**Hand-over after the visit: six-axis industrial arm, floor-standing**

The customer builds palletizing and machine-tending cells and wants a heavy-duty arm that can be ordered from a catalogue as a standard item. Other cell builders have asked for the same. Plan on 300 a year.

**What it must do**
- Carry 200 kg, with the load's centre up to 250 mm ahead of the tool face.
- Reach 2,600 mm from the base's turning axis to the wrist centre.
- Serve stations spread over 270° round the base, with every axis reaching at least 80°/s.
- Return to a taught point within ±0.2 mm.
- Run three shifts indoors, in dust and splashes: IP54.
- If the control fails at full speed and full load, the base, shoulder and elbow axes must come to rest without scrapping a main piece.
- Let a fitter change any motor without taking the arm apart.

**What it must fit**
- Tool face to ISO 9409-1-125-6-M10. The customer's grippers already have it.
- The customer's floor plate: 800 mm long and 700 mm wide for the foot and its connectors, with M24 anchors.
- A separate control cabinet, 380 V three-phase.
- No more than 1,200 kg, because of the customer's crane.

**Money and our shop**

The arm without its cabinet should cost us no more than 32,000 euros to build. We are a machining and assembly shop. There is no budget for permanent metal moulds, and each assembly station has two fitters and one crane.

# The design

## What 200 kg does at each joint

The load weighs 1,962 N. With a wrist centre 260 mm behind the tool face, it pulls on a lever of 510 mm there: 1,000 N m, or about 1,055 with the wrist's own weight. At the elbow the lever is 1,710 mm: 3,355 N m, about 4,800 with the forearm. With the lower arm 85° forward it is 2,856 mm at the shoulder: 5,600 N m, and about 11,400 with the links. Totals that include the links are estimates.

The links are 1,150 mm from shoulder to elbow, then 1,200 mm along the forearm, which lies 220 mm above the elbow axis. The shoulder stands 235 mm ahead of the base axis; at 230 the reach would be 4 mm short, as J2 stops at 85°.

## Where the weight and the motors go

| Choice | Taken | Alternative, and why it loses |
|---|---|---|
| Shoulder balance | gas spring | A counterweight 0.5 m behind the shoulder needs 610 kg to remove 3,000 N m, and breaks the 1,200 kg limit. Without balance the motor must hold 11,400 / (200 × 0.8) = 71 N m, not 45. |
| Elbow drive | on the elbow axis | A rod from the shoulder takes 94 kg off the elbow (1,060 N m at the shoulder), but has dead points 180° apart. The forearm turns 200°. |
| Wrist motors | in the forearm | Concentric shafts from behind the elbow spare four cables the turn of J4, but are nested shafts almost 1 m long, with bearings and gears of their own to pay for. Motors in the forearm cost the elbow 170 N m. |
| Base drive | hollow reducer, motor beside it | A motor on the axis leaves the cables no way up the middle. |

The spring has a 45 mm rod at 216 bar: 1,590 mm² × 21.6 MPa = 34.4 kN. It pushes on a pin 139 mm from the shoulder axis and is charged after fitting, so nobody assembles it under load.

## Six drives against their loads

All joints use bought sealed cycloidal reducers, whose main bearings also carry the joint. J1 and J4 have a spur stage ahead of a hollow reducer. There, J1's 0.3 mm of tooth play shrinks to 0.3 / 130 / 35.6 × 2,600 = 0.17 mm at full reach.

| Axis | Must hold | Rated | Full speed |
|---|---|---|---|
| J1 base | no weight | 3,136 N m, 7,840 peak | 85°/s, limited in its drive |
| J2 shoulder | after the spring, 7,110 N m with the forearm level, about 7,200 with it 13° down and the tool level | 7,000 (motor 7,680) | 90°/s |
| J3 elbow | 4,800 N m and about 4,900 in the same two poses | 4,900 (motor 7,104) | 95°/s |
| J4 forearm roll | 1,055 N m | 1,246 | 135°/s |
| J5 wrist | 1,055 N m | 1,200 | 130°/s |
| J6 tool | nothing, load centred | 700 | 200°/s |

J1 turns about 3,000 kg m² at full stretch, so 7,840 N m brings it to speed in about 0.6 s. At J2, 90°/s is 15 rpm × 200 = 3,000 rpm, within the motors' 3,500.

The spring sits beside the arm and tilts the J2 bearings: 47 kN × 207 mm = 9,730 N m. J1's peak torque brings that to an estimated 17,570, of 17,640 allowed. That leaves out the links' weight and is too close for an estimate: the sum must be redone with weighed links, and J1's peak torque cut in its drive if it comes out higher.

## A wrist between two cheeks

J5's motor drives a toothed belt of 8 mm pitch into a reducer in the far cheek. J6's belt turns a cross shaft on the J5 axis, and a mitre pair turns the drive forward. A bearing in the near cheek shares the load. Its housing floats and is screwed down last, so the two cheek bores need not line up exactly.

## Twelve cables through two turning joints

Each motor has a power and an encoder cable. All rise through an 80 mm tube in J1, and four go on through J4. J1 twists them 165° over 860 mm, or 190° a metre. J4 twists them 190° over 660 mm, or 290° a metre. We buy cable made for 360°.

## Stopping a runaway

J1 has a steel finger that meets two buffers. J2 and J3 have lugs that meet soft aluminium blocks. The finger bends and the blocks crush, and each is then renewed; all are sawn from bar, which suits the cost aim. J4 to J6 have no hard stops and rely on the controller.

## Iron up to the elbow, aluminium beyond

Neither J2 nor J3 has any rated torque in hand. Elbow and forearm are therefore aluminium. Base, turret and lower arm are ductile iron for stiffness, though the lower arm's weight loads J2. The wrist body is iron too, as it must be strong in little room.

At 300 a year, without permanent moulds, sand casting gives these hollow links at a pattern's cost. Weldments would need jigs and stress relief, and the same machining afterwards.

| Pieces | Material | Process and what it asks |
|---|---|---|
| Base, J1 ring, turret, lower arm, wrist body, strut eyes | ductile iron | sand cast, milled: 1.2° draft, 3 mm stock on seats |
| Elbow, forearm, side covers | A356 | the same |
| Gears, pinions | 16MnCr5 | hobbed, hardened, bores ground: room for the hob to run out |
| Strut pins, cross shaft, tool flange | 42CrMo4 | turned |
| Cable tubes, cartridge, support housing, strut caps | C45 | turned |
| Grease pan, J5 input cover | 6061 | milled plate; turned |
| Motor plates and flange, connector plate, washers; battery cover | S235; DC01 | laser cut |
| Stop finger; stop blocks | S355; 1050 | sawn, then milled or drilled |
| Gaskets; cable glands | foam; NBR | die cut |
| Flange collar; battery board | 304; FR4 | turned; etched |

Motors, reducers, gas spring, belts, mitre gears, bearings and seals are bought. J2 and J3 use the same type of motor, as do J4 and J5.

## Building and servicing it

1. Ring, J1 reducer and gear go on the base in a turn-over stand. The turret is lowered on and bolted from below.
2. The lower arm slides in with its reducer. The elbow, built on a bench, follows.
3. The forearm is bolted on with a long driver through holes in the fork's wall, then capped.
4. The wrist's four leads are drawn through J4. Wrist, belts and covers follow, then the rest of the harness in its hose, and the empty spring outside it.

Each lift is one piece or one bench-built group, so a station's two fitters and one crane can take them in turn. The lower arm must be propped while the crane brings J2's motor.

Every motor comes out from outside, the wrist's two through windows under the side covers. The brakes sit in the motors, so the link must be propped first. A bolt-on lock for J2 and J3 must come with the arm, to hold the link against its weight and the spring; its form and its fixing points on the links are to be worked out. Two capped holes in the turret's deck pass over J1's case bolts as it turns, so the turret lifts off while the base stays anchored.

## Check against the brief

| Target | Verdict |
|---|---|
| 200 kg, 250 mm ahead | J4 to J6 met on estimated weights. J3 is right at its rating: to be tested, once the forearm has been weighed and, if it is over its estimate, lightened. **J2 missed by about 3%** in its worst pose, 55° forward with the forearm 13° down |
| 2,600 mm reach | Met with J2 at 85°: 235 + 1,150 × sin 85° + 1,220 = 2,601 mm, where 1,220 is the straight line from elbow axis to wrist centre |
| 270° round the base | Met: 330° |
| 80°/s | Met by the gearing: 85°/s at the slowest, at J1, whose drive is limited to that |
| ±0.2 mm | To be tested |
| Three shifts, IP54 | **Missed at the fork's cheeks**, which have no margin against fatigue. To be tested: life of the drives, lip seals, O-rings, foam gaskets |
| Runaway stop | To be tested. J1's finger is sized for 4.2 kJ, a bend of 40°. At 100°/s and full stretch, with the load 250 mm ahead, it would meet nearer 4.6 kJ, and with the motor's rotor and the gears an estimated 5.0 kJ and 48°. J1's drive is therefore limited to 85°/s: 5.0 × 0.85² = 3.6 kJ. J3's lugs see an estimated 175 MPa, and yield at about 190: the force that crushes their blocks is to be worked out before the test, and the lugs' roots thickened if it leaves them no margin |
| Motor change | **Missed at J2 and J3** until their lock is worked out. Met at the other four, with the link propped |
| Tool face | **Missed on the outside**: 177 mm, where the standard has 160. Met for grippers that centre in the 80 mm recess. Does any of the customer's grippers centre on the outside? |
| Floor plate | Met: 707 mm with connectors, under 600 wide, with six 26 mm holes for M24 anchors |
| Separate cabinet, 380 V | Met: 380 V motors, and a harness that ends at two connectors on the base |
| 1,200 kg | Estimated 1,050, to be weighed |
| 32,000 euros | Not costed: prices for the castings and the bought drives are needed first. Sand castings, shared motors and sawn stops serve it |

Weak spots: in a long wait in J2's worst pose, its brake relieves the motor but not the reducer, which is what falls short. More gas pressure would close that gap, but overload the J2 bearings. The spring's front pin must move to gain lever there instead, at no more than 47 kN; its place and stroke are to be worked out. The fork's cheeks reach an estimated 55 MPa when roll and shoulder ramps coincide, about what A356-T6 endures, so the first forearm needs a fatigue test. A broken cheek drops the load, so they must be thickened first; by how much is to be worked out, and J3 needs the weight saved elsewhere in the forearm.

Open points, not yet in the model that follows:

- Holding up its release: cheeks, J3's stop lugs, joint locks, spring pin, the gripper question, the costing

design.py (build123d, millimetres) builds the pieces and their assembly, and ends with product, the parts list, where each made piece names the folder of its shop programs. Its other words: bodies: what moves as one, the first standing still; joins: how the copies of a body hold; joints: a tree, each at 0 in the pose drawn; loops: pins that close a linkage; couples: gears, screws, belts and cables; cables: drawn only; order: each copy with the way it comes from, and how far; show: about six seconds of the product at work; stands: false if it is held, hung or bolted down; mounted: what a wall, door or bench holds; bends: pressed aside as the other moves; carries: the load of its use; yearly: how many are made in a year; spec: the ratings, loads, sizes and flows of such a product; drives: what moves each axis; tools: tool points with their payload. Part 1 of 5:

FILE: design.py
"""Heavy-duty six-axis industrial arm: 200 kg payload, 2600 mm reach."""

import math
from functools import cache
from typing import NamedTuple

from build123d import *


# ---------------------------------------------------------------- axes
SHOULDER_X, SHOULDER_Z = 235, 560  # J2, from J1 and the floor
ARM_L = 1150  # J2 to J3
ELBOW_RISE = 220  # J3 to J4
WRIST_X = 1200  # J3 to the wrist centre, along J4
FLANGE_X = 260  # wrist centre to the tool face
LEAN, DROOP = 11, 1.5

ARM = Pos(SHOULDER_X, 0, SHOULDER_Z) * Rot(0, -LEAN, 0)
ELBOW = ARM * Pos(0, 0, ARM_L) * Rot(0, DROOP, 0)
FORE = ELBOW * Pos(0, 0, ELBOW_RISE)
WRIST = FORE * Pos(WRIST_X, 0, 0)

# ---------------------------------------------------------------- shop standards
STOCK, DRAFT = 3, 1.2  # on machined faces of castings; degrees. Most of their inside corners are drawn sharp
PLAY, MILLED_PLAY, TIGHT = 0.04, 0.15, 0.03  # off the shaft of a pilot in an H7 seat, and of one between milled faces; on the shaft of a press fit
DOWEL_D, DOWEL_L = 8, 16  # diamond pins: the round half is pressed into one part, and the relieved head clocks the other, which a pilot centres
DOWEL_TIGHT, DOWEL_HEAD_D, DOWEL_LAND, DOWEL_WAIST, DOWEL_LEAD = 0.02, 7.9, 1.6, 6, 0.5  # the shank is p6
ZERO_D, ZERO_DEPTH = 6, 6  # mastering holes: with an axis at zero, the gauge's two pins enter one in each link
PITCH = {3: 0.5, 4: 0.7, 5: 0.8, 6: 1, 8: 1.25, 10: 1.5, 12: 1.75, 16: 2, 20: 2.5}
TAP_DRILL = {3: 2.5, 4: 3.3, 5: 4.2, 6: 5, 8: 6.8, 10: 8.5, 12: 10.2, 16: 14, 20: 17.5}
CLEARANCE = {3: 3.4, 4: 4.5, 5: 5.5, 6: 6.6, 8: 9, 10: 11, 12: 13.5, 16: 17.5}
HEAD = {3: 5.5, 4: 7, 5: 8.5, 6: 10, 8: 13, 10: 16, 12: 18, 16: 24}  # ISO 4762
COUNTERBORE = {5: 10, 6: 11, 8: 15, 10: 18, 12: 20, 16: 26}
DRILL_POINT = 140


def top(z, x=0, y=0):
    return Plane((x, y, z), (1, 0, 0), (0, 0, 1))


def under(z, x=0, y=0):
    return Plane((x, y, z), (1, 0, 0), (0, 0, -1))


def near(y, x=0, z=0):
    return Plane((x, y, z), (1, 0, 0), (0, -1, 0))


def far(y, x=0, z=0):
    return Plane((x, y, z), (1, 0, 0), (0, 1, 0))


def front(x, y=0, z=0):
    return Plane((x, y, z), (0, 1, 0), (1, 0, 0))


def rear(x, y=0, z=0):
    return Plane((x, y, z), (0, 1, 0), (-1, 0, 0))


def polar(r, angle, centre=(0, 0)):
    return centre[0] + r * math.cos(math.radians(angle)), centre[1] + r * math.sin(math.radians(angle))


def circle_of(pcd, count, start=0):
    return [polar(pcd / 2, start + 360 * k / count) for k in range(count)]


def corners(w, h):
    return [(i * w / 2, j * h / 2) for i in (-1, 1) for j in (-1, 1)]


def disc(plane, d, bore=0):
    with BuildSketch(plane) as s:
        Circle(d / 2)
        if bore:
            Circle(bore / 2, mode=Mode.SUBTRACT)
    return s.sketch


def pad(plane, w, h, r=0):
    with BuildSketch(plane) as s:
        RectangleRounded(w, h, r) if r else Rectangle(w, h)
    return s.sketch


def outline(plane, points):
    """A polygon; a third number rounds that corner."""
    flat = [p[:2] for p in points]
    area = sum(a[0] * b[1] - a[1] * b[0] for a, b in zip(flat, flat[1:] + flat[:1]))
    with BuildSketch(plane) as s:
        Polygon(*(flat if area > 0 else flat[::-1]), align=None)
        for p in points:
            if len(p) == 3:
                fillet(s.vertices().sort_by_distance((p[0], p[1], 0))[0], p[2])
    return s.sketch


def drafted(points, y0, y1):
    """A cast plate from y0 to y1, its edges drawn in toward y1."""
    with BuildPart() as plate:
        extrude(outline(near(y0), points), y0 - y1, taper=DRAFT)
    return plate.part


def half_section(points):
    """(radius, z) corners of a piece that is revolved about Z."""
    return outline(Plane.XZ, points)


class Turned(NamedTuple):
    """The (radius, z) corners of a turned piece's outside and of its bore, both with z rising."""
    outside: list
    inside: list

    def section(self):
        return half_section(self.outside + self.inside[::-1])


def waisted(plane, r0, r1, length, waist):
    """Two circles, at the origin and at x = length, joined by hollow arcs that come within waist of the x axis."""
    def reach(rho, r):
        return math.sqrt((rho + r) ** 2 - (rho + waist) ** 2)

    low, high = 1, 1e6
    for _ in range(70):
        rho = (low + high) / 2
        low, high = (rho, high) if reach(rho, r0) + reach(rho, r1) < length else (low, rho)
    x, y = reach(rho, r0), rho + waist
    a, b = (x * r0 / (rho + r0), y * r0 / (rho + r0)), (length + (x - length) * r1 / (rho + r1), y * r1 / (rho + r1))
    with BuildSketch(plane) as s:
        with BuildLine():
            ThreePointArc(a, (-r0, 0), (a[0], -a[1]))
            ThreePointArc((a[0], -a[1]), (x, -waist), (b[0], -b[1]))
            ThreePointArc((b[0], -b[1]), (length + r1, 0), b)
            ThreePointArc(b, (x, waist), a)
        make_face()
    return s.sketch


# ---------------------------------------------------------------- machined features: each is cut into its plane
class Facing(NamedTuple):
    """A round face, cleaned up between two diameters."""
    plane: Plane
    d: float
    inner: float = 0
    over: float = STOCK + 1

    def cutters(self):
        return [Solid.make_cylinder(self.d / 2, self.over, self.plane)]


class BackFacing(NamedTuple):
    """A round face behind a wall, reached through the opening in its middle."""
    plane: Plane
    d: float
    inner: float
    over: float = STOCK + 1

    def cutters(self):
        return [Solid.make_cylinder(self.d / 2, self.over, self.plane)]


class Spigot(NamedTuple):
    """A pilot of diameter d that stands on a machined ring face."""
    plane: Plane
    d: float
    height: float
    outer: float
    lead: float = 1

    def cutters(self):
        r, h = self.d / 2, self.height
        return turned_cutters(self.plane, [(0, 0)], [(r, 0), (self.outer / 2, 0), (self.outer / 2, h + 1), (r - self.lead - 1, h + 1), (r, h - self.lead)])


class Bore(NamedTuple):
    """A round recess; inner is the opening in its floor. One with a lead-in is a seat, and is finished."""
    plane: Plane
    d: float
    depth: float
    inner: float = 0
    lead: float = 0

    def cutters(self):
        r = self.d / 2
        mouth = [(r, -self.lead), (r + self.lead, 0)] if self.lead else [(r, 0)]
        return turned_cutters(self.plane, [(0, 0)], [(0, -self.depth), (r, -self.depth), *mouth, (0, 0)])


class Flat(NamedTuple):
    """A rectangular face or pocket with round corners."""
    plane: Plane
    w: float
    h: float
    r: float
    over: float = STOCK + 1
    band: float = 0  # how far in from the rim there is metal, if not all the way

    def cutters(self):
        return [Solid.extrude(pad(self.plane, self.w, self.h, self.r).face(), self.plane.z_dir * self.over)]


class Holes(NamedTuple):
    """kind: tapped, clear (for a screw of that size), drilled or reamed. sink: depth of the counterbore. over: metal that may stand above the plane."""
    plane: Plane
    points: list
    kind: str
    size: float
    depth: float
    sink: float = 0
    over: float = 0
    pitch: float = 0
    spare: float = 0  # how much deeper than the reamer the drill goes

    @property
    def lead(self):
        return self.pitch or PITCH[self.size]

    @property
    def drill(self):
        if self.kind == "tapped":
            return self.size - self.pitch if self.pitch else TAP_DRILL[self.size]
        return CLEARANCE[self.size] if self.kind == "clear" else self.size - 0.2 * (self.kind == "reamed")

    @property
    def drill_depth(self):
        return self.depth + (2 * self.lead if self.kind == "tapped" else self.spare)

    @property
    def point(self):
        return self.drill / 2 / math.tan(math.radians(DRILL_POINT / 2))

    def cutters(self):
        r = self.drill / 2
        side = [(0, -self.drill_depth - self.point), (r, -self.drill_depth)]
        if self.drill_depth > self.depth:
            side += [(r, -self.depth)]
        if self.kind in ("tapped", "reamed"):
            side += [(self.size / 2, -self.depth)]
        if self.sink:
            side += [(side[-1][0], -self.sink), (COUNTERBORE[self.size] / 2, -self.sink)]
        return turned_cutters(self.plane, self.points, [*side, (side[-1][0], self.over), (0, self.over)])

    def seats(self):
        """Where the screws' heads bear."""
        return [self.plane.location * Pos(u, v, -self.sink) for u, v in self.points]

    def threads(self):
        at = self.plane.from_local_coords
        return [{"male": False, "d": self.size, "pitch": self.lead, "from": tuple(at((u, v, 0))), "to": tuple(at((u, v, -self.depth)))} for u, v in self.points]


class Keyseat(NamedTuple):
    """A round-ended slot along the plane's x; the plane is its floor."""
    plane: Plane
    length: float
    width: float
    over: float

    def plan(self):
        with BuildSketch(self.plane) as s:
            SlotOverall(self.length, self.width)
        return s.sketch

    def cutters(self):
        return [Solid.extrude(self.plan().face(), self.plane.z_dir * self.over)]


class Corner(NamedTuple):
    """An outside corner that is rounded about the plane's origin; it lies toward the plane's -x and -y."""
    plane: Plane
    r: float
    depth: float

    def cutters(self):
        plan = outline(self.plane, [(0, 0), (-self.r - 1, 0), (-self.r - 1, -self.r - 1), (0, -self.r - 1)]) - disc(self.plane, 2 * self.r)
        return [Solid.extrude(plan.face(), self.plane.z_dir * -self.depth)]


def turned_cutters(plane, points, side):
    tool = Solid.revolve(half_section(side).face(), 360, Axis.Z)
    return [plane.location * Pos(u, v) * tool for u, v in points]


def cutters(features):
    return [c for f in features for c in f.cutters()]


# ---------------------------------------------------------------- bought drives
class Motor(NamedTuple):
    """AC servo motor. Its flange lies on z = 0, the shaft points to +z, the sockets stand on +y."""
    frame: float
    corner_d: float
    flange_t: float
    length: float
    cap_d: float
    cap_l: float
    pilot_d: float
    pilot_h: float
    pcd: float
    screw: int
    shaft_d: float
    shaft_l: float
    key_w: float
    key_out: float  # how far the key stands out of the shaft
    key_l: float
    power_m: int  # the thread of the power plug

    @property
    def points(self):
        return circle_of(self.pcd, 4, 45)


LARGE = Motor(176, 228, 18, 220, 110, 60, 114.3, 3, 200, 12, 35, 60, 10, 3, 45, 40)
SHOULDER = LARGE._replace(length=270)
SMALL = Motor(130, 166, 12, 180, 80, 20, 110, 4, 145, 8, 22, 45, 6, 2.5, 28, 17)
MEDIUM = SMALL._replace(length=210)
MOTOR_CORE_D = 108  # the J2 and J3 motors' seats as cast; each is bored through from its reducer's side, in line with that seat


class Reducer(NamedTuple):
    """Cycloidal reducer. Its output face lies on z = 0 and looks to +z; depths run back from there."""
    out_d: float
    body_d: float
    flange_d: float
    nose: float  # depth of the case's front
    flange_at: float
    flange_t: float
    length: float
    bore: float
    case_points: list
    case_screw: int
    case_sink: float
    ratio: float

    @property
    def back(self):
        return self.flange_at + self.flange_t


RV1 = Reducer(350, 383, 440, 6, 6, 45, 116, 112, circle_of(412, 18, 10), 12, 13, 35.6)
RV2 = Reducer(266, 312, 350, 9, 9, 27, 180, 60, circle_of(331, 30, 6), 10, 0, 200)
RV3 = Reducer(250, 284, 325, 8, 10, 26, 132, 60, circle_of(302, 24, 7.5), 10, 11, 185)
RV4 = Reducer(186, 220, 262, 8, 42, 26, 104, 62, circle_of(242, 12, 15), 10, 0, 36.75)
RV5 = Reducer(144, 174, 202, 6, 76, 12, 86, 36, circle_of(188, 20, 9), 8, 0, 135)
RV6 = Reducer(164, 184, 224, 2, 2, 56, 70, 36, circle_of(204, 8), 10, 0, 100)
MOTOR1_ANGLE = 112
RV1_POINTS = [polar(156, q + 12 * k - MOTOR1_ANGLE) for q in (60, 180, 300) for k in range(-3, 4)]  # seen from below
RV2_POINTS = [polar(114, q + a) for q in (0, 90, 180, 270) for a in (-27, -9, 9, 27)]
RV3_OUTER = [polar(102, 22 + q + 12 * k) for q in (0, 120, 240) for k in range(-4, 5)]
RV3_INNER = [polar(74, 22 + q + 24 * k) for q in (0, 120, 240) for k in (-1, 0, 1)]
RV4_POINTS, RV5_POINTS, RV6_POINTS = circle_of(132, 12, 15), [polar(57, 180 + 22 * k) for k in range(-6, 7)], circle_of(146, 12, 15)

# On each reducer, seen from its output face: the dowels of case and carrier, and the way by which grease passes the carrier's face
CASE_DOWEL = {1: polar(206, 5.5), 2: polar(165.5, 0), 3: polar(151, 0), 4: polar(121, 0), 5: polar(94, 0), 6: polar(102, 22.5)}
CARRIER_DOWEL = {1: polar(156, 232), 2: polar(120, 45), 3: polar(102, 82), 4: polar(80, 90), 5: polar(57, 24), 6: polar(73, 0)}
GREASE_WAY, GREASE_D = {1: polar(110, 292), 2: polar(124, 135), 3: polar(88, 322), 4: polar(80, 0)}, 8
CARRIER_PLAY = 0.2  # in the bore of each case
REDUCERS = {1: RV1, 2: RV2, 3: RV3, 4: RV4, 5: RV5, 6: RV6}


def opposite(face, point, depth=0):
    """The plane of the piece that lies on a reducer's output face, at a point of that face."""
    return Plane(face.from_local_coords((*point, -depth)), face.x_dir, -face.z_dir)


def dowel_hole(plane):
    return Holes(plane, [(0, 0)], "reamed", DOWEL_D, DOWEL_L / 2)


def carrier_dowel(n, face):
    return dowel_hole(opposite(face, CARRIER_DOWEL[n]))


def case_dowel(n, face):
    """In the seat of the flange, which is in front of it at J5 and behind it elsewhere."""
    rv = REDUCERS[n]
    return dowel_hole(opposite(face, CASE_DOWEL[n], rv.flange_at) if n == 5 else face.shift_origin(face.from_local_coords(CASE_DOWEL[n])).offset(-rv.back))


def zero_hole(plane):
    return Holes(plane, [(0, 0)], "reamed", ZERO_D, ZERO_DEPTH, over=2)


class Spur(NamedTuple):
    module: float
    teeth: int
    width: float

    @property
    def r(self):
        return self.module * self.teeth / 2


GEAR1, PINION1 = Spur(2.5, 104, 20), Spur(2.5, 20, 22)
GEAR4, PINION4 = Spur(2, 87, 22), Spur(2, 24, 24)
PLUG_THREAD, PLUG_PITCH, PLUG_DEPTH = 12, 1.5, 15  # DIN 908 M12 x 1.5
BUFFER_D, BUFFER_H, BUFFER_STUD = 40, 20, 14
BLOCK_L, BLOCK_W, BLOCK_T, BLOCK_POINTS = 70, 50, 30, [(-13, 0), (13, 0)]  # the stop blocks of J2
HOLE_PLUG_D, HOLE_PLUG_L = 21, 13  # the capped ways for bolts; an M12 head passes
HOSE_D, LINER_T, CLAMP_T, CLAMP_W, CLAMP_REACH = 60, 1.5, 1, 15, 39  # DIN 3016-1 clip; its screw stands CLAMP_REACH beside the hose
CLAMP_RISE = HOSE_D / 2 + LINER_T + CLAMP_T


def plug_hole(plane, passage):
    return [Facing(plane, 22, over=14), Holes(plane, [(0, 0)], "tapped", PLUG_THREAD, PLUG_DEPTH, pitch=PLUG_PITCH), Holes(plane, [(0, 0)], "drilled", GREASE_D, passage)]


def lifting_hole(plane):
    """For an M16 eye bolt, or the screw of a fork bracket."""
    return Holes(plane, [(0, 0)], "tapped", 16, 28, over=1)


def buffer_hole(plane):
    return [Holes(plane, [(0, 0)], "tapped", 8, BUFFER_STUD + 3)]


def clamp_hole(plane):
    return [Holes(plane, [(CLAMP_REACH, 0)], "tapped", 6, 12)]


# ---------------------------------------------------------------- base
SKIRT_R, BASE_H, BASE_WALL, FOOT_H, SOLE = 298, 152, 22, 32, 2
DOME, BASE_BLEND = [(SKIRT_R, SOLE), (SKIRT_R - 2, 26), (284, 66), (257, 104), (238, 127), (229, BASE_H + STOCK)], 8  # radius, height; the pockets' round edges
BOX_X, BOX_FRONT, BOX_W, BOX_H, BOX_EDGE, BOX_WALL = -376, -184, 500, 200, 30, 16
SCOOP_R, SCOOP_UNDER = 300, BASE_H - BOX_WALL - 12  # room for the stop finger, and the underside of its floor
SIDE_Y, SIDE_W = 240, 200  # the flat recess in each side
NICHE_R, NICHE_W, FOOT_R = 245, 160, 312  # the front anchor pockets, on the diagonals
REAR_NICHE = [(-345, -320), (-196, -150, 15), (-140, -206, 12), (-200, -290)]
ANCHORS = [polar(46, s * 45 + k * 90, polar(279, s * 45)) for s in (-1, 1) for k in (-1, 1)] + [(-205, -210), (-205, 210)]
ANCHOR_D, ANCHOR_PAD = 26, 50
STOP_R, STOP_W, STOP_TOP, STOP_Z, STOP_FOOT_W = 264, 40, 236, 214, 96
STOP_X = -STOP_R - 6  # the middle of the buffers' post
FLOOR_DOWELS, FLOOR_DOWEL_D = [polar(279, s * 45) for s in (-1, 1)], 12  # locate the robot on its floor plate
BASE_CLAMP = Plane((-215, 0, 114), (0, 1, 0), (0, 0, -1))  # holds the harness under the roof
RING_PILOT, RING_BOLTS = 376, circle_of(422, 18)
BASE_CORE_D = RING_PILOT - 2 * STOCK
RING_DOWEL = dowel_hole(top(BASE_H, 196))
HATCH_W, HATCH_H, HATCH_Z, HATCH_T, BAY_DEPTH = 146, 98, 54, 2.5, 32
HATCH_POINTS = [(x, z) for x in (-64, 0, 64) for z in (-40, 40)]
BAY_W, BAY_H, BAY_WALL, BAY_WELL, GROMMET_D, LEAD_D = 112, 62, 13, 7, 10, 4  # the battery's bay, the well for its plug, and its lead
CELL_X, CELL_Y = -26, 14  # the plus pin of a cell's holder
HOLDER_PEGS, HOLDER_PEG_D = [(CELL_X + x, s * CELL_Y + y) for s in (-1, 1) for x, y in ((2.75, 6), (49.25, -6))], 2.65
BOARD_W, BOARD_H, BOARD_R, BOARD_T, BOARD_HOLE, BOARD_POINTS, SPACER_H = 100, 56, 2, 1.6, 3.2, corners(90, 46), 5
PANEL_W, PANEL_H, PANEL_T, PANEL_Z = 380, 140, 5, 92
PANEL_POINTS = [(y, z) for y in (-178, 0, 178) for z in (-59, 59)]
EARTH_PAD = top(BOX_H + 7, -332, -178)
BASE_PLUG = near(-SIDE_Y, 60, 113)  # the inlet for a tool's 8 mm air line, blanked
HATCH_SEAT, BAY_FLOOR, PANEL_SEAT = near(-SIDE_Y, 0, HATCH_Z), near(-SIDE_Y + BAY_DEPTH, 0, HATCH_Z), rear(BOX_X, 0, PANEL_Z)
J1_BUFFERS = [near(-STOP_W / 2, -STOP_R, STOP_Z), far(STOP_W / 2, -STOP_R, STOP_Z)]
BASE_CUTS = [
    *(Facing(under(0, x, y), ANCHOR_PAD + 10) for x, y in ANCHORS),
    *(Bore(under(0, x, y), ANCHOR_D, FOOT_H + 1) for x, y in ANCHORS),
    Facing(top(BASE_H), 464, BASE_CORE_D),
    Bore(top(BASE_H), RING_PILOT, 36, BASE_CORE_D, 1),
    Holes(top(BASE_H), RING_BOLTS, "tapped", 12, 25),
    RING_DOWEL,
    Holes(under(SOLE), FLOOR_DOWELS, "reamed", FLOOR_DOWEL_D, 16),
    *clamp_hole(BASE_CLAMP),
    Holes(EARTH_PAD, [(-16, 0), (16, 0)], "tapped", 6, 12),
    Flat(PANEL_SEAT, PANEL_W + 16, PANEL_H + 16, 12, band=36),
    Holes(PANEL_SEAT, PANEL_POINTS, "tapped", 6, 11),
    Flat(near(-SIDE_Y, 0, 60), HATCH_W + 10, 150, 10, over=6),
    Holes(HATCH_SEAT, HATCH_POINTS, "tapped", 4, 9),
    Holes(BAY_FLOOR, BOARD_POINTS, "tapped", 3, 7),
    Holes(BAY_FLOOR.offset(-BAY_WELL), [(0, 0)], "drilled", GROMMET_D, BAY_WALL - BAY_WELL + 1),
    *plug_hole(BASE_PLUG, 70)[1:],
    *(h for p in J1_BUFFERS for h in buffer_hole(p)),
]


def dome(inset=0):
    with BuildSketch(Plane((0, 0, 0), (-1, 0, 0), (0, 1, 0))) as s:
        with BuildLine():
            rim = [(r - inset, z) for r, z in DOME]
            Polyline(rim[-1], (0, rim[-1][1]), (0, SOLE), rim[0])
            Spline(*rim, tangents=((-0.03, 1), (-0.1, 1)))
        make_face()
    return s.sketch


def niche(side, grow=0):
    """The plan of a front anchor pocket."""
    return pad(Plane(Rot(0, 0, side * 45) * Pos(NICHE_R + 60, 0, 0)), 120 + 2 * grow, NICHE_W + 2 * grow, 20 + grow)


@cache
def base_skin():
    with BuildPart() as box:
        extrude(pad(top(SOLE, (BOX_X + BOX_FRONT) / 2), BOX_FRONT - BOX_X, BOX_W), BOX_H - SOLE, taper=DRAFT)
        fillet(box.faces().sort_by(Axis.Z)[-1].edges().filter_by(Axis.X), BOX_EDGE)
        fillet([e for e in box.faces().sort_by(Axis.X)[0].edges() if e.center().Z > 2 * SOLE], 14)
        revolve(half_section([(0, BASE_H - 12), (SCOOP_R - 14, BASE_H - 12, 30), (SCOOP_R + 8, BOX_H + 10), (0, BOX_H + 10)]), Axis.Z, mode=Mode.SUBTRACT)
    with BuildPart() as bell:
        revolve(dome(), Axis.Z)
        for s in (-1, 1):
            extrude(pad(top(SOLE, 0, s * (SIDE_Y + STOCK + 52)), SIDE_W, 100, 22), BASE_H + 9, taper=-DRAFT, mode=Mode.SUBTRACT)
            extrude(niche(s), BASE_H + 9, taper=-DRAFT, mode=Mode.SUBTRACT)
        fillet([e for e in bell.edges().filter_by(GeomType.BSPLINE) if abs(e.center().Y) > 1], BASE_BLEND)
        for s in (-1, 1):
            extrude(pad(top(SOLE, -210, s * (BOX_W / 2 + 50)), 260, 100), BASE_H + 9, taper=-DRAFT, mode=Mode.SUBTRACT)
    with BuildPart() as skin:
        add([bell.part, box.part])
        extrude(pad(top(SOLE, -165), 100, BOX_W), FOOT_H - SOLE, taper=DRAFT)
        for s in (-1, 1):
            extrude(outline(top(FOOT_H), [(p[0], -s * p[1], *p[2:]) for p in REAR_NICHE]), BOX_H, taper=-DRAFT, mode=Mode.SUBTRACT)
            extrude(pad(Plane(Rot(0, 0, s * 45) * Pos(FOOT_R - 40, 0, SOLE)), 80, NICHE_W + 6, 18), FOOT_H - SOLE, taper=DRAFT)
        for x, y in ANCHORS:
            extrude(disc(under(SOLE, x, y), ANCHOR_PAD), SOLE + STOCK, taper=10)
        extrude(pad(top(BASE_H - 20, STOP_X), 66, STOP_W + 3, 6), STOP_TOP - BASE_H + 20, taper=DRAFT)
        extrude(pad(top(BASE_H - 20, STOP_X), 64, STOP_FOOT_W, 12), STOP_Z - BUFFER_D / 2 - BASE_H + 16, taper=DRAFT)
        extrude(pad(EARTH_PAD, 56, 22, 6), -12, taper=-3)
        extrude(pad(near(-SIDE_Y - 2, BASE_PLUG.origin.X, BASE_PLUG.origin.Z - 14), 24, 52, 11), -20)
        extrude(pad(PANEL_SEAT.offset(STOCK), PANEL_W + 8, PANEL_H + 8, 10), -10)
    return skin.part


@cache
def base_rooms():
    """The hollow, open to the floor, with the rear window and the battery's bay."""
    with BuildPart() as room:
        revolve(dome(BASE_WALL + 4), Axis.Z)
        extrude(pad(top(SOLE), 2 * SKIRT_R, 2 * (SIDE_Y - BASE_WALL)), BASE_H - 36, mode=Mode.INTERSECT)
        for s in (-1, 1):
            extrude(niche(s, BASE_WALL), BASE_H, mode=Mode.SUBTRACT)
            extrude(outline(top(0), [(-320, s * 250), (-197, s * 120, 30), (-70, s * 250)]), BASE_H, mode=Mode.SUBTRACT)
        extrude(pad(near(-SIDE_Y, 0, HATCH_Z), BAY_W + 30, 2 * BASE_H, 5), -BAY_DEPTH - BAY_WALL, mode=Mode.SUBTRACT)
        box_plan = [(BOX_X + BOX_WALL + 4, -228, 12), (-298, -228, 6), (-196, -118), (-196, 118), (-298, 228, 6), (BOX_X + BOX_WALL + 4, 228, 12)]
        with BuildPart():
            extrude(outline(top(SOLE), box_plan), BOX_H - BOX_WALL - 4)
            extrude(disc(top(SCOOP_UNDER), 2 * (SCOOP_R + BOX_WALL + 4)), BOX_H, mode=Mode.SUBTRACT)
        extrude(disc(top(SOLE), BASE_CORE_D), BASE_H + 30)
        extrude(pad(PANEL_SEAT.offset(25), PANEL_W - 50, PANEL_H - 44, 14), -60)
        extrude(pad(BAY_FLOOR, BAY_W, BAY_H, 6), BAY_DEPTH + 25)
        extrude(pad(BAY_FLOOR, 40, 26, 12), -BAY_WELL)
        extrude(pad(BASE_CLAMP.shift_origin(BASE_CLAMP.from_local_coords((CLAMP_REACH / 2, 0, 0))), 62, 22, 6), -16, taper=-3, mode=Mode.SUBTRACT)
    return room.part


def make_base():
    with BuildPart() as base:
        add(base_skin())
        add(base_rooms(), mode=Mode.SUBTRACT)
        add(cutters(BASE_CUTS), mode=Mode.SUBTRACT)
    return base.part


# ---------------------------------------------------------------- J1 ring
RING_R, RING_TOP, RING_BAND, RING_NECK_R = 226, 250, 209, 205
BOSS_W, BOSS_Z, STUB_D = 44, 172, 21
RING_HOLES = Holes(top(RING_TOP), RING_BOLTS, "clear", 12, RING_TOP - BASE_H + 1, sink=19)
J1_FACE = RING_TOP + RV1.back  # the J1 carrier's face
J1_CASE_DOWEL = case_dowel(1, top(J1_FACE))
RING_FOOT, RING_BORE = BASE_H - 6, 334  # the lip that carries the grease pan; the turret's bolts pass through its bore
RING_CORE_D = RING_BORE - 2 * STOCK
PAN_POINTS, PAN_GROOVE = circle_of(354, 12, 15), (8, 2.4)  # the O-ring's rebate: how much wider than the bore, and how deep
RING_CUTS = [
    Facing(under(RING_FOOT), RING_PILOT + 12, RING_CORE_D),
    Spigot(under(BASE_H), RING_PILOT - MILLED_PLAY, BASE_H - RING_FOOT, 450),
    Bore(under(RING_FOOT), RING_BORE + PAN_GROOVE[0], PAN_GROOVE[1], RING_CORE_D),
    Bore(under(RING_FOOT + PAN_GROOVE[1]), RING_BORE, 16, RING_CORE_D, 0.5),
    Holes(under(RING_FOOT), PAN_POINTS, "tapped", 5, 14),
    Facing(top(RING_TOP), 2 * RING_R + 6, RV1.body_d - 8),
    Bore(top(RING_TOP), RV1.body_d, 26, RV1.body_d - 8, 1),
    RING_HOLES,
    Holes(top(RING_TOP), RV1.case_points, "tapped", 12, 26),
    dowel_hole(under(BASE_H, RING_DOWEL.plane.origin.X)), J1_CASE_DOWEL,
    zero_hole(far(RING_R - 0.5, 0, RING_BAND + 20)),
]


@cache
def ring_skin():
    with BuildPart() as skin:
        revolve(half_section([(0, RING_FOOT - STOCK), (RING_PILOT / 2 + STOCK, RING_FOOT - STOCK), (RING_PILOT / 2 + STOCK + 1, BASE_H - STOCK), (RING_NECK_R - 1, BASE_H - STOCK), (RING_NECK_R, RING_BAND, 4),
                              (RING_R - 1, RING_BAND), (RING_R, RING_TOP + STOCK), (0, RING_TOP + STOCK)]), Axis.Z)
        with BuildPart(mode=Mode.PRIVATE) as boss:
            extrude(pad(under(RING_BAND + 1, RING_R - 19), 34, BOSS_W, 7), RING_BAND + 1 - BOSS_Z, taper=2)
            extrude(outline(front(RING_R - 40), [(-BOSS_W / 2, RING_BAND + 2), (-14, BOSS_Z - 1), (14, BOSS_Z - 1), (BOSS_W / 2, RING_BAND + 2)]), 45, mode=Mode.INTERSECT)
            extrude(pad(under(BOSS_Z, RING_BOLTS[0][0] - 8), STUB_D + 17, STUB_D + 1, STUB_D / 2), BOSS_Z - BASE_H + STOCK, taper=DRAFT)
        with PolarLocations(0, len(RING_BOLTS)):
            add(boss.part)
    return skin.part


@cache
def ring_rooms():
    r = RV1.body_d / 2
    with BuildPart() as room:
        revolve(half_section([(0, BASE_H - 30), (RING_CORE_D / 2, BASE_H - 30), (RING_CORE_D / 2, 161), (r + 2, 180), (r + 2, RING_TOP - 28), (r - STOCK, RING_TOP - 22), (r - STOCK, RING_TOP + 30), (0, RING_TOP + 30)]), Axis.Z)
    return room.part


def make_j1_ring():
    with BuildPart() as ring:
        add(ring_skin())
        add(ring_rooms(), mode=Mode.SUBTRACT)
        add(cutters(RING_CUTS), mode=Mode.SUBTRACT)
    return ring.part


# ---------------------------------------------------------------- J1 grease pan: closes the ring from below; its underside lies on z = 0
PAN_D, PAN_T, PAN_RIM_T, PAN_HOLE = 366, 15, 8, 96
PAN_Z = RING_FOOT - PAN_RIM_T
SEAL1_D, SEAL1_W = 110, 12  # its lip seal runs on the cable tube
PAN_BOLTS = Holes(under(0), PAN_POINTS, "clear", 5, PAN_RIM_T + 1)
PAN_CUTS = [Spigot(top(PAN_RIM_T), RING_BORE - MILLED_PLAY, PAN_T - PAN_RIM_T, PAN_D + 2), Bore(top(PAN_T), SEAL1_D, SEAL1_W, PAN_HOLE, 1), PAN_BOLTS]


def pan_blank():
    with BuildPart() as blank:
        extrude(disc(top(0), PAN_D, PAN_HOLE), PAN_T)
    return blank.part


def make_j1_grease_pan():
    with BuildPart() as pan:
        add(pan_blank())
        add(cutters(PAN_CUTS), mode=Mode.SUBTRACT)
    return pan.part


# ---------------------------------------------------------------- turret
DECK_R, DECK_Z, DECK_TOP, CROWN_TOP = 228, J1_FACE - 3, 336, 348
THROAT_D, THROAT_LIP, THROAT_TOP, THROAT_BORE = 160, 4, 372, 94
GEAR_ROOM_TOP, TUBE1_SEAT, TUBE1_D, TUBE1_BORE, TUBE1_FLANGE, TUBE1_POINTS = 335, 348, 90, 80, 120, circle_of(106, 4, 45)
MOTOR1_AT, MOTOR1_Z, MOTOR1_BOSS_D, PINION1_WAY = polar(GEAR1.r + PINION1.r, MOTOR1_ANGLE), 417, 120, 65
PINION1_FLOOR = J1_FACE + 6  # closes the pinion's way where it reaches beyond the carrier's rim
ADAPTER_T, ADAPTER_R, ADAPTER_PILOT, ADAPTER_SINK, ADAPTER_POINTS = 25, 18, 108, 3, circle_of(88, 6)  # the J1 motor's flange plate
ADAPTER_SEAT = top(MOTOR1_Z - ADAPTER_T + ADAPTER_SINK, *MOTOR1_AT)
DRUM_R, DRUM_NEAR, DRUM_FAR, WEB_NEAR, WEB_FAR, WEB_PAD_D, WEB_PAD_H = 195, -50, 92, -24, 20, 296, 12
J2_FACE = WEB_NEAR + 5  # the J2 carrier's face
PEDESTAL, POCKET_X, POCKET_Y = [(70, -46, 10), (262, -46, 25), (250, 88, 40), (70, 88, 10)], (116, 186), (-14, 38)
HORN_X, HORN_Z, HORN_D, HORN_BACK = -229, 460, 100, -294
PIN_SEAT_Y, PIN_D, PIN_SEAT = -282, 60, 56  # both strut pins
NEAR_GUSSET = [(HORN_BACK, DECK_Z, 22), (-92, DECK_Z), (-92, 340), (-135, 350, 40), (-195, 480), (HORN_BACK, 470, 20)]
INNER_GUSSET = [(HORN_BACK + 4, 320), (-62, 320), (-82, 380, 90), (-170, 490, 30), (HORN_BACK + 4, 480)]
NEAR_GUSSET_Y, INNER_GUSSET_Y = (-205, -235), (-89, -125)
KEEL = [(-284, DECK_Z + 2), (-278, 284, 15), (-205, 250, 25), (-136, 250), (-136, DECK_Z + 2)]
BEAM = [(HORN_BACK, 320), (SHOULDER_X, 320), (SHOULDER_X, 700), (SHOULDER_X - 84, 733), (HORN_BACK, 522, 40)]
BEAM_WINDOW = [(-138, 378, 12), (68, 378, 12), (68, 450, 12), (40, 482, 20), (-138, 482, 30)]
BEAM_Y, BEAM_T = 22, 28
LUG_X, LUG_Y, LUG_W, LUG_H = 105, 254, 36, 48
FINGER_X, FINGER_T, FINGER_TANG, FINGER_END, FINGER_TOE, FINGER_TOE_H = 252, 36, 74, 200, 294, 40  # the J1 stop: its middle, thickness, depth in the turret, and lower end
FINGER_BOSS = [(196, -58), (294, -58, 50), (294, 64, 66), (196, 64)]
FINGER_BLEND = [(190, -118), (262, -55), (262, 0), (190, 0)]  # runs the boss's near wall out into the deck
FINGER_SEAT = under(DECK_Z + FINGER_TANG, FINGER_X)
FINGER_SOCKET = [Flat(under(DECK_Z + FINGER_TANG, FINGER_X + x), w, STOP_W + MILLED_PLAY, r, over=FINGER_TANG) for x, w, r in ((-9, 60, 19), (6, 41, 8))]  # its inner end is round, where it is pried hardest
RIM_PAD = top(DECK_TOP + 7, 0, -DECK_R + 16)
LIFTING = [under(DECK_TOP - 4 - LUG_H, x, y) for x, y in corners(2 * LUG_X, 2 * LUG_Y - 36)]  # fork brackets go under the four lugs
CASE_BOLT_WAYS = Holes(top(DECK_TOP), [polar(206, a) for a in (70, 250)], "drilled", HOLE_PLUG_D, DECK_TOP - DECK_Z + 1)  # turning J1 brings these over each bolt of its reducer's case, which comes out through them
LUG_R, LUG_ANGLE = 200, 18  # where the arm's stop lugs meet their blocks
J2_FORWARD, J2_BACK, J2_SPARE = 85, 60, 1  # the arm's range from upright, and how far beyond it the blocks stand
J2_STOP_Y, J2_STOPS = -96, (LUG_ANGLE - J2_FORWARD - J2_SPARE, 180 - LUG_ANGLE + J2_BACK + J2_SPARE)  # the blocks' faces, as angles about J2
J2_STOP_SEATS = [Plane((x, J2_STOP_Y, z), (0, 1, 0), (u, 0, w)).offset(-BLOCK_L) for a, turn in zip(J2_STOPS, (90, -90)) for (x, z), (u, w) in [(polar(LUG_R, a, (SHOULDER_X, SHOULDER_Z)), polar(1, a + turn))]]
STOP_RIB_W, STOP_RIB_H, STOP_RIB_FOOT, STOP_GUSSET_T = BLOCK_W + 4, BLOCK_T + 4, DECK_TOP - 14, 14
TURRET_CLAMP = Plane((-33, BEAM_Y, 491), (1, 0, 1), (0, -1, 0))
TURRET_PLUGS = [top(CROWN_TOP, 0, -110), top(CROWN_TOP, 48, 108)]  # fill and vent
J2_NEAR, J2_FAR = near(DRUM_NEAR, SHOULDER_X, SHOULDER_Z), far(WEB_FAR, SHOULDER_X, SHOULDER_Z)
HORN_SEAT, MOTOR1_SEAT = near(PIN_SEAT_Y, HORN_X, HORN_Z), top(MOTOR1_Z, *MOTOR1_AT)
J2_OUTPUT = far(J2_FACE, SHOULDER_X, SHOULDER_Z)
J2_INLET = J2_FAR.shift_origin(J2_FAR.from_local_coords(GREASE_WAY[2]))
TURRET_DOWELS = [carrier_dowel(1, top(J1_FACE)), carrier_dowel(2, J2_OUTPUT)]
J2_BOLTS = Holes(J2_FAR, RV2_POINTS, "clear", 16, WEB_FAR - J2_FACE + 1, sink=17)


def pin_seat(plane):
    return [Facing(plane, HORN_D + 8), Bore(plane, PIN_D, PIN_SEAT + 1, lead=1), Holes(plane.offset(-PIN_SEAT - 1), [(0, 0)], "tapped", 12, 26)]

TURRET_CUTS = [
    Bore(under(DECK_Z), RV1.out_d, J1_FACE - DECK_Z, 2 * GEAR1.r + 12, 0.5),
    Bore(under(GEAR_ROOM_TOP), TUBE1_FLANGE, TUBE1_SEAT - GEAR_ROOM_TOP, THROAT_BORE - 2 * STOCK, 0.5),
    Bore(under(TUBE1_SEAT), THROAT_BORE, THROAT_TOP - TUBE1_SEAT, THROAT_BORE - 2 * STOCK),
    Holes(under(TUBE1_SEAT), TUBE1_POINTS, "tapped", 6, 12),
    Holes(under(J1_FACE), RV1_POINTS, "tapped", 12, 24),
    Facing(ADAPTER_SEAT, MOTOR1_BOSS_D + 2, PINION1_WAY),
    Spigot(ADAPTER_SEAT.offset(-ADAPTER_SINK - 2), ADAPTER_PILOT - MILLED_PLAY, ADAPTER_SINK + 2, MOTOR1_BOSS_D + 2, 0.5),
    Holes(ADAPTER_SEAT, ADAPTER_POINTS, "tapped", 8, 15),
    Facing(near(WEB_NEAR, SHOULDER_X, SHOULDER_Z), WEB_PAD_D + 8, MOTOR_CORE_D),
    Bore(near(WEB_NEAR, SHOULDER_X, SHOULDER_Z), RV2.out_d, J2_FACE - WEB_NEAR, MOTOR_CORE_D, 0.5),
    Bore(near(J2_FACE, SHOULDER_X, SHOULDER_Z), LARGE.pilot_d, WEB_FAR - J2_FACE + 1, MOTOR_CORE_D, 0.5),
    Facing(J2_FAR, 272, MOTOR_CORE_D),
    Bore(J2_FAR, LARGE.pilot_d + 1, 0.4, MOTOR_CORE_D),
    Holes(J2_FAR, LARGE.points, "tapped", LARGE.screw, 22),
    J2_BOLTS,
    *pin_seat(HORN_SEAT),
    *(Holes(p, [(0, 0)], "tapped", PLUG_THREAD, CROWN_TOP - GEAR_ROOM_TOP + 4, pitch=PLUG_PITCH) for p in TURRET_PLUGS),
    *(Holes(p, BLOCK_POINTS, "tapped", 6, 14) for p in J2_STOP_SEATS),
    *clamp_hole(TURRET_CLAMP),
    *plug_hole(J2_INLET, WEB_FAR - J2_FACE + 1)[1:],
    *FINGER_SOCKET,
    Holes(FINGER_SEAT, [(0, 0)], "tapped", 12, 22),
    *TURRET_DOWELS,
    *map(lifting_hole, LIFTING), lifting_hole(top(SHOULDER_Z + DRUM_R, SHOULDER_X, 10)),
    CASE_BOLT_WAYS,
    zero_hole(far(DECK_R, 0, DECK_Z + 18)), zero_hole(rear(SHOULDER_X - DRUM_R, 5, SHOULDER_Z)),
]


@cache
def turret_skin():
    j2 = (SHOULDER_X, SHOULDER_Z)
    with BuildPart() as skin:
        revolve(half_section([(0, DECK_Z), (DECK_R + 0.4, DECK_Z), (DECK_R - 0.4, DECK_TOP, 4), (190, DECK_TOP, 10), (170, CROWN_TOP, 10), (THROAT_D / 2, CROWN_TOP, 6),
                              (THROAT_D / 2, THROAT_TOP - 12, 4), (THROAT_D / 2 + THROAT_LIP, THROAT_TOP - 8, 4), (THROAT_D / 2 + THROAT_LIP, THROAT_TOP, 3), (0, THROAT_TOP)]), Axis.Z)
        extrude(outline(top(DECK_Z), [(HORN_BACK + 14, -222), (-92, -222), (-92, BEAM_Y + BEAM_T - 2), (HORN_BACK + 14, BEAM_Y + BEAM_T - 2)]), DECK_TOP - DECK_Z - 2)
        extrude(disc(ADAPTER_SEAT.offset(STOCK), MOTOR1_BOSS_D), DECK_TOP - 4 - ADAPTER_SEAT.origin.Z - STOCK, taper=-DRAFT)
        extrude(outline(top(DECK_Z), PEDESTAL), 155)
        extrude(outline(top(DECK_Z), FINGER_BOSS), 100)
        extrude(outline(top(DECK_Z), FINGER_BLEND), STOP_RIB_FOOT - DECK_Z + 6)
        extrude(pad(RIM_PAD, 76, 22, 4), -12, taper=-3)
        with BuildPart() as drum:
            for y in (DRUM_NEAR, DRUM_FAR):
                extrude(disc(near(BEAM_Y, *j2), 2 * DRUM_R + 1), BEAM_Y - y, taper=DRAFT)
            ends = drum.edges().filter_by(GeomType.CIRCLE).sort_by(Axis.Y)
            fillet([ends[0], ends[-1]], 6)
        add(drafted(BEAM, BEAM_Y, BEAM_Y + BEAM_T))
        for points, faces in ((NEAR_GUSSET, NEAR_GUSSET_Y), (INNER_GUSSET, INNER_GUSSET_Y)):
            with BuildPart() as gusset:
                add(drafted(points, *faces))
                fillet(gusset.faces().sort_by(Axis.Y)[0].edges(), 5)
        extrude(outline(near(-215), [(HORN_BACK + 1, DECK_Z, 22), (HORN_BACK + 24, DECK_Z), (HORN_BACK + 24, 468), (HORN_BACK + 1, 468, 20)]), -215 - BEAM_Y - BEAM_T + 2)
        extrude(disc(HORN_SEAT.offset(STOCK), HORN_D), PIN_SEAT_Y - STOCK + 95, taper=-DRAFT)
        extrude(outline(near(-206), KEEL), -26)
        for x, y in corners(2 * LUG_X, 2 * LUG_Y - LUG_H):
            extrude(pad(top(DECK_TOP - 4 - LUG_H, x, y), LUG_W, LUG_H, 3), LUG_H)
            extrude(pad(top(DECK_Z, x, y * 0.86), LUG_W, LUG_H), DECK_TOP - 4 - DECK_Z)
        (front_in, front_out), (rear_in, rear_out) = ([polar(way * STOP_RIB_H / 2, a, (seat.origin.X, seat.origin.Z)) for way in (-1, 1)] for a, seat in zip(J2_STOPS, J2_STOP_SEATS))
        with BuildSketch(near(J2_STOP_Y + STOP_RIB_W / 2)):
            with BuildLine():
                Polyline(rear_in, rear_out, (76, STOP_RIB_FOOT), (front_out[0], STOP_RIB_FOOT), front_out, front_in)
                ThreePointArc(rear_in, polar(math.dist(front_in, j2), 270, j2), front_in)
            make_face()
        extrude(amount=STOP_RIB_W)
        link = [(POCKET_X[1], STOP_RIB_FOOT), (front_in[0], STOP_RIB_FOOT), (front_in[0], 372), (POCKET_X[1], 372)]
        extrude(outline(near(J2_STOP_Y + STOP_RIB_W / 2 - 1), link), J2_STOP_Y + STOP_RIB_W / 2 - DRUM_NEAR - 8)
        gusset = [(LUG_X, STOP_RIB_FOOT), (front_in[0] - 24, STOP_RIB_FOOT), (front_in[0], front_in[1] - 3, 4), (LUG_X, DECK_TOP - 2)]
        extrude(outline(near(J2_STOP_Y - STOP_RIB_W / 2 + 1), gusset), STOP_GUSSET_T + 1)
    return skin.part


@cache
def turret_rooms():
    """Gear room and throat, the drum's two wells, the pockets under it, the stop finger's socket, and the hollow of the horn."""
    with BuildPart() as pockets:
        for y, reach in zip(POCKET_Y, (56, -56)):
            extrude(outline(near(y), [(POCKET_X[0], CROWN_TOP - 4, 12), (POCKET_X[1], CROWN_TOP - 4, 12), (POCKET_X[1], 440), (POCKET_X[0], 440)]), reach)
        extrude(disc(J2_NEAR.offset(30), 2 * DRUM_R + 1), -200, mode=Mode.SUBTRACT)
    with BuildPart() as room:
        revolve(half_section([(0, DECK_Z - 9), (GEAR1.r + 6, DECK_Z - 9), (GEAR1.r + 6, GEAR_ROOM_TOP, 4), (THROAT_BORE / 2 - STOCK, GEAR_ROOM_TOP), (THROAT_BORE / 2 - STOCK, THROAT_TOP - 8), (THROAT_BORE / 2 + 7, THROAT_TOP + 9), (0, THROAT_TOP + 9)]), Axis.Z)
        extrude(disc(MOTOR1_SEAT, PINION1_WAY), PINION1_FLOOR - MOTOR1_Z)
        well = [(0, 9), (RV2.flange_d / 2 + 6, 9), (RV2.flange_d / 2 + 4, DRUM_NEAR - WEB_NEAR - WEB_PAD_H, 4), (WEB_PAD_D / 2 + 3, DRUM_NEAR - WEB_NEAR - WEB_PAD_H), (WEB_PAD_D / 2, DRUM_NEAR - WEB_NEAR + STOCK),
                (MOTOR_CORE_D / 2, DRUM_NEAR - WEB_NEAR + STOCK), (MOTOR_CORE_D / 2, DRUM_NEAR - WEB_FAR - STOCK), (DRUM_R - 26, DRUM_NEAR - WEB_FAR - STOCK, 14), (DRUM_R - 22, DRUM_NEAR - DRUM_FAR - 9), (0, DRUM_NEAR - DRUM_FAR - 9)]
        revolve(J2_NEAR.location * half_section(well), Axis(J2_NEAR.origin, J2_NEAR.z_dir))
        extrude(outline(near(BEAM_Y - 0.5), BEAM_WINDOW), -BEAM_T - 1)
        extrude(disc(HORN_SEAT.offset(-PIN_SEAT - 40), HORN_D - 44), -100)
        extrude(disc(HORN_SEAT.offset(2 * STOCK), PIN_D - 2 * STOCK), -PIN_SEAT - STOCK)
        for f in FINGER_SOCKET:
            extrude(pad(f.plane.offset(STOCK), f.w - 2 * STOCK, STOP_W - 2 * STOCK, f.r - STOCK), FINGER_TANG)
        add(pockets.part)
    return room.part


def make_turret():
    with BuildPart() as turret:
        add(turret_skin())
        add(turret_rooms(), mode=Mode.SUBTRACT)
        add(cutters(TURRET_CUTS), mode=Mode.SUBTRACT)
    return turret.part


FINGER_L = DECK_Z + FINGER_TANG - FINGER_END
FINGER_BOLT = Holes(under(0), [(0, 0)], "clear", 12, FINGER_L + 1, sink=40)
FINGER_W = FINGER_TOE - FINGER_X + FINGER_T / 2
HEEL_R = 24
FINGER_HEEL = [Corner(Plane((HEEL_R - FINGER_T / 2, s * STOP_W / 2, HEEL_R), along, (0, s, 0)), HEEL_R, STOP_W / 2 + 1) for s, along in ((-1, (1, 0, 0)), (1, (0, 0, 1)))]  # half from each side
FINGER_STEP = Flat(front(FINGER_T / 2, 0, FINGER_TOE_H + FINGER_L / 2), STOP_W + 30, FINGER_L, 10, over=FINGER_W - FINGER_T)


def finger_blank():
    with BuildPart() as blank:
        extrude(pad(top(0, (FINGER_W - FINGER_T) / 2), FINGER_W, STOP_W), FINGER_L)
    return blank.part


def make_stop_finger():
    with BuildPart() as finger:
        add(finger_blank())
        add(cutters([*FINGER_HEEL, FINGER_STEP, FINGER_BOLT]), mode=Mode.SUBTRACT)
    return finger.part


# In an overrun of J2 at full speed, load and reach, the lug crushes a block of soft aluminium by 22 mm, or 6.3 degrees, at 200 kN on the mean.
# That takes up the 4.4 kJ of arm, rotor and fall before the gas spring bottoms, and the block is then renewed.
BLOCK_BOLTS = Holes(top(BLOCK_L), BLOCK_POINTS, "clear", 6, BLOCK_L + 1, sink=52)


def block_blank():
    with BuildPart() as blank:
        extrude(pad(top(0), BLOCK_W, BLOCK_T), BLOCK_L)
    return blank.part


def make_stop_block():
    with BuildPart() as block:
        add(block_blank())
        add(BLOCK_BOLTS.cutters(), mode=Mode.SUBTRACT)
    return block.part


# ---------------------------------------------------------------- lower arm: origin on J2, z toward J3
HUB_NEAR, HUB_FAR, HEAD_FAR, SHANK_FAR, ARM_PARTING = -260, J2_FACE - RV2.back, -161, -152, -175
ARM_ROWS = [(-45, 175, 157, 76), (ARM_PARTING, 179, 162, 81), (-262, 176, 148, 78), (-356, 171, 127, 71)]  # y, hub radius, head radius, half the waist
BOW = [(90, HUB_NEAR), (170, -274), (250, -302), (370, -332), (490, -345), (620, -347), (760, -338), (880, -322), (990, -301), (1150, -265), (1330, -218)]  # z, y of the outer face
HOLLOW = [(304, 83, -298, -147), (380, 73, -316, -161), (500, 63, -321, -167), (620, 61, -323, -167), (760, 67, -315, -167), (880, 81, -302, -167), (965, 94, -286, -167)]  # z, half width, y, y
FLUTE = [(462, -343), (620, -347), (760, -338), (849, -326)]  # z, y of the face that it is sunk into
FLUTE_R, FLUTE_DEPTH = 130, 10
ARM_PADS, ARM_PAD_W, ARM_PAD_H, ARM_PAD_PITCH = [(450, -351), (861, -333)], 86, 28, 62
RECESS_R, RECESS_TIP, RECESS_TIP_R, RECESS_FLOOR = 124, 985, 45, -205
# The hose lies in a channel so deep that the strut passes outside it. The channel's rear shoulder slopes up far enough for the strut in an overrun
NOTCH = [(-200, 391), (-66, 276, 6), (-46, 393, 38), (34, 393, 38), (48, 270, 60), (46, 140, 50), (-70, 96), (-200, -40)]
CHANNEL_Y, CHANNEL_WALL, CHANNEL_BLEND = -207, 17, 10  # its floor
BEVEL_Z, BEVEL_ROWS = -40, [(CHANNEL_Y, 214), (HUB_NEAR - 25, 164)]  # it leaves the hub a bevel: the cone's centre, and y and radius of its ends
APRON = [(-80, 430), (-148, 280, 60), (-174, 30), (-120, 150), (-92, 290)]  # carries the floor on beyond the rear flank
WELL_END = J2_FACE - RV2.length - 4  # of the hub's well, where it is shortest
J3_FACE = -168  # the J3 carrier's face
CRANK_R, CRANK_ANGLE, CRANK_BOSS_D = 139, 20, 88
CRANK_SEAT = near(PIN_SEAT_Y, *polar(CRANK_R, CRANK_ANGLE))
J3_OUTPUT = near(J3_FACE, 0, ARM_L)
ARM_PLUGS = [near(HUB_NEAR, 0, -115), near(RECESS_FLOOR, GREASE_WAY[3][0], ARM_L + GREASE_WAY[3][1])]  # the outlets of J2 and J3
ARM_DOWELS = [case_dowel(2, far(J2_FACE)), carrier_dowel(3, J3_OUTPUT)]
ARM_CLAMPS = [near(CHANNEL_Y, -27, 288), Plane((6, RECESS_FLOOR, 992), (-1, 0, 0), (0, -1, 0))]
J3_BOLTS = [Holes(near(RECESS_FLOOR, 0, ARM_L), points, "clear", m, J3_FACE - RECESS_FLOOR + 1, sink=m + 3) for points, m in ((RV3_OUTER, 10), (RV3_INNER, 12))]
J3_DOWN, J3_UP, J3_SPARE = 70, 130, 1.5  # the forearm's range from square, and how far beyond it the blocks stand
J3_LUG_ANGLES, J3_LUG_W = (7, 120), 36  # the faces of the elbow's two stop lugs, as angles about J3, and the side of the square that each offers its block
J3_STOP_R, J3_STOP_Y, J3_BLOCK_D, J3_BLOCK_L = 192, -112, 28, 50  # where the lugs meet their blocks
J3_STOPS = (J3_LUG_ANGLES[0] - J3_DOWN - J3_SPARE, J3_LUG_ANGLES[1] + J3_UP + J3_SPARE)  # the blocks' faces, as angles about J3
J3_STOP_SEATS = [Plane(Plane((x, J3_STOP_Y, z), (0, 1, 0), (u, 0, w)).location * Rot(0, DRAFT, 0)).offset(-J3_BLOCK_L)
                 for a, turn in zip(J3_STOPS, (90, -90)) for (x, z), (u, w) in [(polar(J3_STOP_R, a, (0, ARM_L)), polar(1, a + turn))]]
POST_TOP, POST_TAIL, POST_TAIL_W = J3_STOP_Y + J3_LUG_W / 2, 870, 60  # the post that carries both blocks runs out down the shank's far face
POST_IN, POST_OUT, POST_EDGE, POST_BLEND = 20, 24, 6, 18  # how far its flanks reach toward and away from J3, from a block's axis; the radii of its corners and root
ARM_CUTS = [
    Facing(far(HUB_FAR), 440, RV2.body_d - 8),
    Bore(far(HUB_FAR), RV2.body_d, 26, RV2.body_d - 8, 1),
    Holes(far(HUB_FAR), RV2.case_points, "tapped", RV2.case_screw, 22),
    Facing(far(HEAD_FAR, 0, ARM_L), RV3.flange_d + 5, 100),
    Bore(far(HEAD_FAR, 0, ARM_L), RV3.out_d, HEAD_FAR - J3_FACE, 100, 0.5),
    *J3_BOLTS,
    Facing(CRANK_SEAT, CRANK_BOSS_D + 4), *pin_seat(CRANK_SEAT)[1:],
    *(f for p in ARM_PLUGS for f in plug_hole(p, J3_FACE - RECESS_FLOOR + 1)[1:]),
    *ARM_DOWELS,
    lifting_hole(top(ARM_L + ARM_ROWS[1][2] - 1, 0, -190)),
    zero_hole(rear(-177, -100)), zero_hole(rear(-ARM_ROWS[1][2], ARM_PARTING, ARM_L)),
    *(Holes(near(y, 0, z), [(-ARM_PAD_PITCH / 2, 0), (ARM_PAD_PITCH / 2, 0)], "tapped", 8, 12) for z, y in ARM_PADS),
    *(h for p in ARM_CLAMPS for h in clamp_hole(p)),
    *(Holes(p, [(0, 0)], "tapped", 6, 18, over=1) for p in J3_STOP_SEATS),
]


def arm_level(y, hub, head, waist):
    return waisted(Plane((0, y, 0), (0, 0, 1), (0, -1, 0)), hub, head, ARM_L, waist)


def stop_post():
    """Its two flanks are the seats of the J3 stop blocks."""
    down = (SHANK_FAR - J3_STOP_Y) / math.cos(math.radians(DRAFT))
    flanks = [(p.X, p.Z, POST_EDGE) for seat, ends in zip(J3_STOP_SEATS, ((-POST_OUT, POST_IN), (-POST_IN, POST_OUT))) for v in ends for p in [seat.from_local_coords((down, v))]]
    ramp = [(POST_TOP, min(z for _, z, _ in flanks) - POST_EDGE), (SHANK_FAR + POST_BLEND + 2, POST_TAIL), (POST_TOP, POST_TAIL)]
    with BuildPart() as post:
        add(drafted(flanks + [(s * POST_TAIL_W / 2, POST_TAIL, POST_EDGE) for s in (-1, 1)], SHANK_FAR, POST_TOP))
        extrude(outline(front(0), ramp), POST_TAIL_W, both=True, mode=Mode.SUBTRACT)
    return post.part


@cache
def arm_skin():
    with BuildPart() as skin:
        loft([arm_level(*row) for row in ARM_ROWS[1:]])
        loft([arm_level(*row) for row in ARM_ROWS[:2]])
        with BuildSketch(front(-250)):
            with BuildLine():
                Spline(*[(y, z) for z, y in BOW], tangents=((0, 1), (0.27, 1)))
                Polyline(BOW[-1][::-1], (SHANK_FAR, BOW[-1][0]), (SHANK_FAR, 470))
                TangentArc((SHANK_FAR, 470), (HUB_FAR - 6, 186), tangent=(0, -1))
                Polyline((HUB_FAR - 6, 186), (HUB_FAR + STOCK, 178), (HUB_FAR + STOCK, -200), (HUB_NEAR, -200), BOW[0][::-1])
            make_face()
        extrude(amount=500, mode=Mode.INTERSECT)
        outer = [f for f in skin.faces() if f.normal_at().Y < -0.8]
        fillet([e for f in outer for e in f.edges() if abs(e.center().Z - BOW[0][0]) > 1 or abs(e.center().X) > 1], 9)
        loft([disc(top(z, 0, y + FLUTE_DEPTH - FLUTE_R), 2 * FLUTE_R) for z, y in FLUTE], mode=Mode.SUBTRACT)
        add(drafted(APRON, ARM_PARTING, CHANNEL_Y))
        for z, y in ARM_PADS:
            extrude(pad(near(y, 0, z), ARM_PAD_W, ARM_PAD_H, 5), -26, taper=-3)
        extrude(disc(CRANK_SEAT.offset(STOCK), CRANK_BOSS_D), PIN_SEAT_Y - STOCK - ARM_PARTING, taper=-DRAFT)
        extrude(disc(CRANK_SEAT.offset(STOCK), PIN_D - 2 * STOCK), -PIN_SEAT, taper=2, mode=Mode.SUBTRACT)
        for s in (-1, 1):
            lug = [polar(160, LUG_ANGLE), polar(LUG_R + 16, LUG_ANGLE), (200, 108), (112, 222), (90, 200)]
            loft([outline(near(y), [(s * x * k, z * k) for x, z in lug]) for y, k in ((-172, 0.8), (-124, 1), (HUB_FAR - 8, 0.99))], ruled=True)
        add(stop_post())
        fillet([e for f in skin.faces().filter_by(Plane.XZ).filter_by_position(Axis.Y, SHANK_FAR - 1, SHANK_FAR + 1) for root in f.inner_wires() for e in root.edges()], POST_BLEND)
    return skin.part


def teardrop(plane, grow):
    r0, r1, length = RECESS_R + grow, RECESS_TIP_R + grow, ARM_L - RECESS_TIP
    a = 180 + math.degrees(math.asin((r0 - r1) / length))
    (x0, z0), (x1, z1) = polar(r0, a, (0, ARM_L)), polar(r1, a, (0, RECESS_TIP))
    with BuildSketch(plane) as s:
        with BuildLine():
            ThreePointArc((-x0, z0), (0, ARM_L + r0), (x0, z0))
            Line((x0, z0), (x1, z1))
            ThreePointArc((x1, z1), (0, RECESS_TIP - r1), (-x1, z1))
            Line((-x1, z1), (-x0, z0))
        make_face()
    return s.sketch
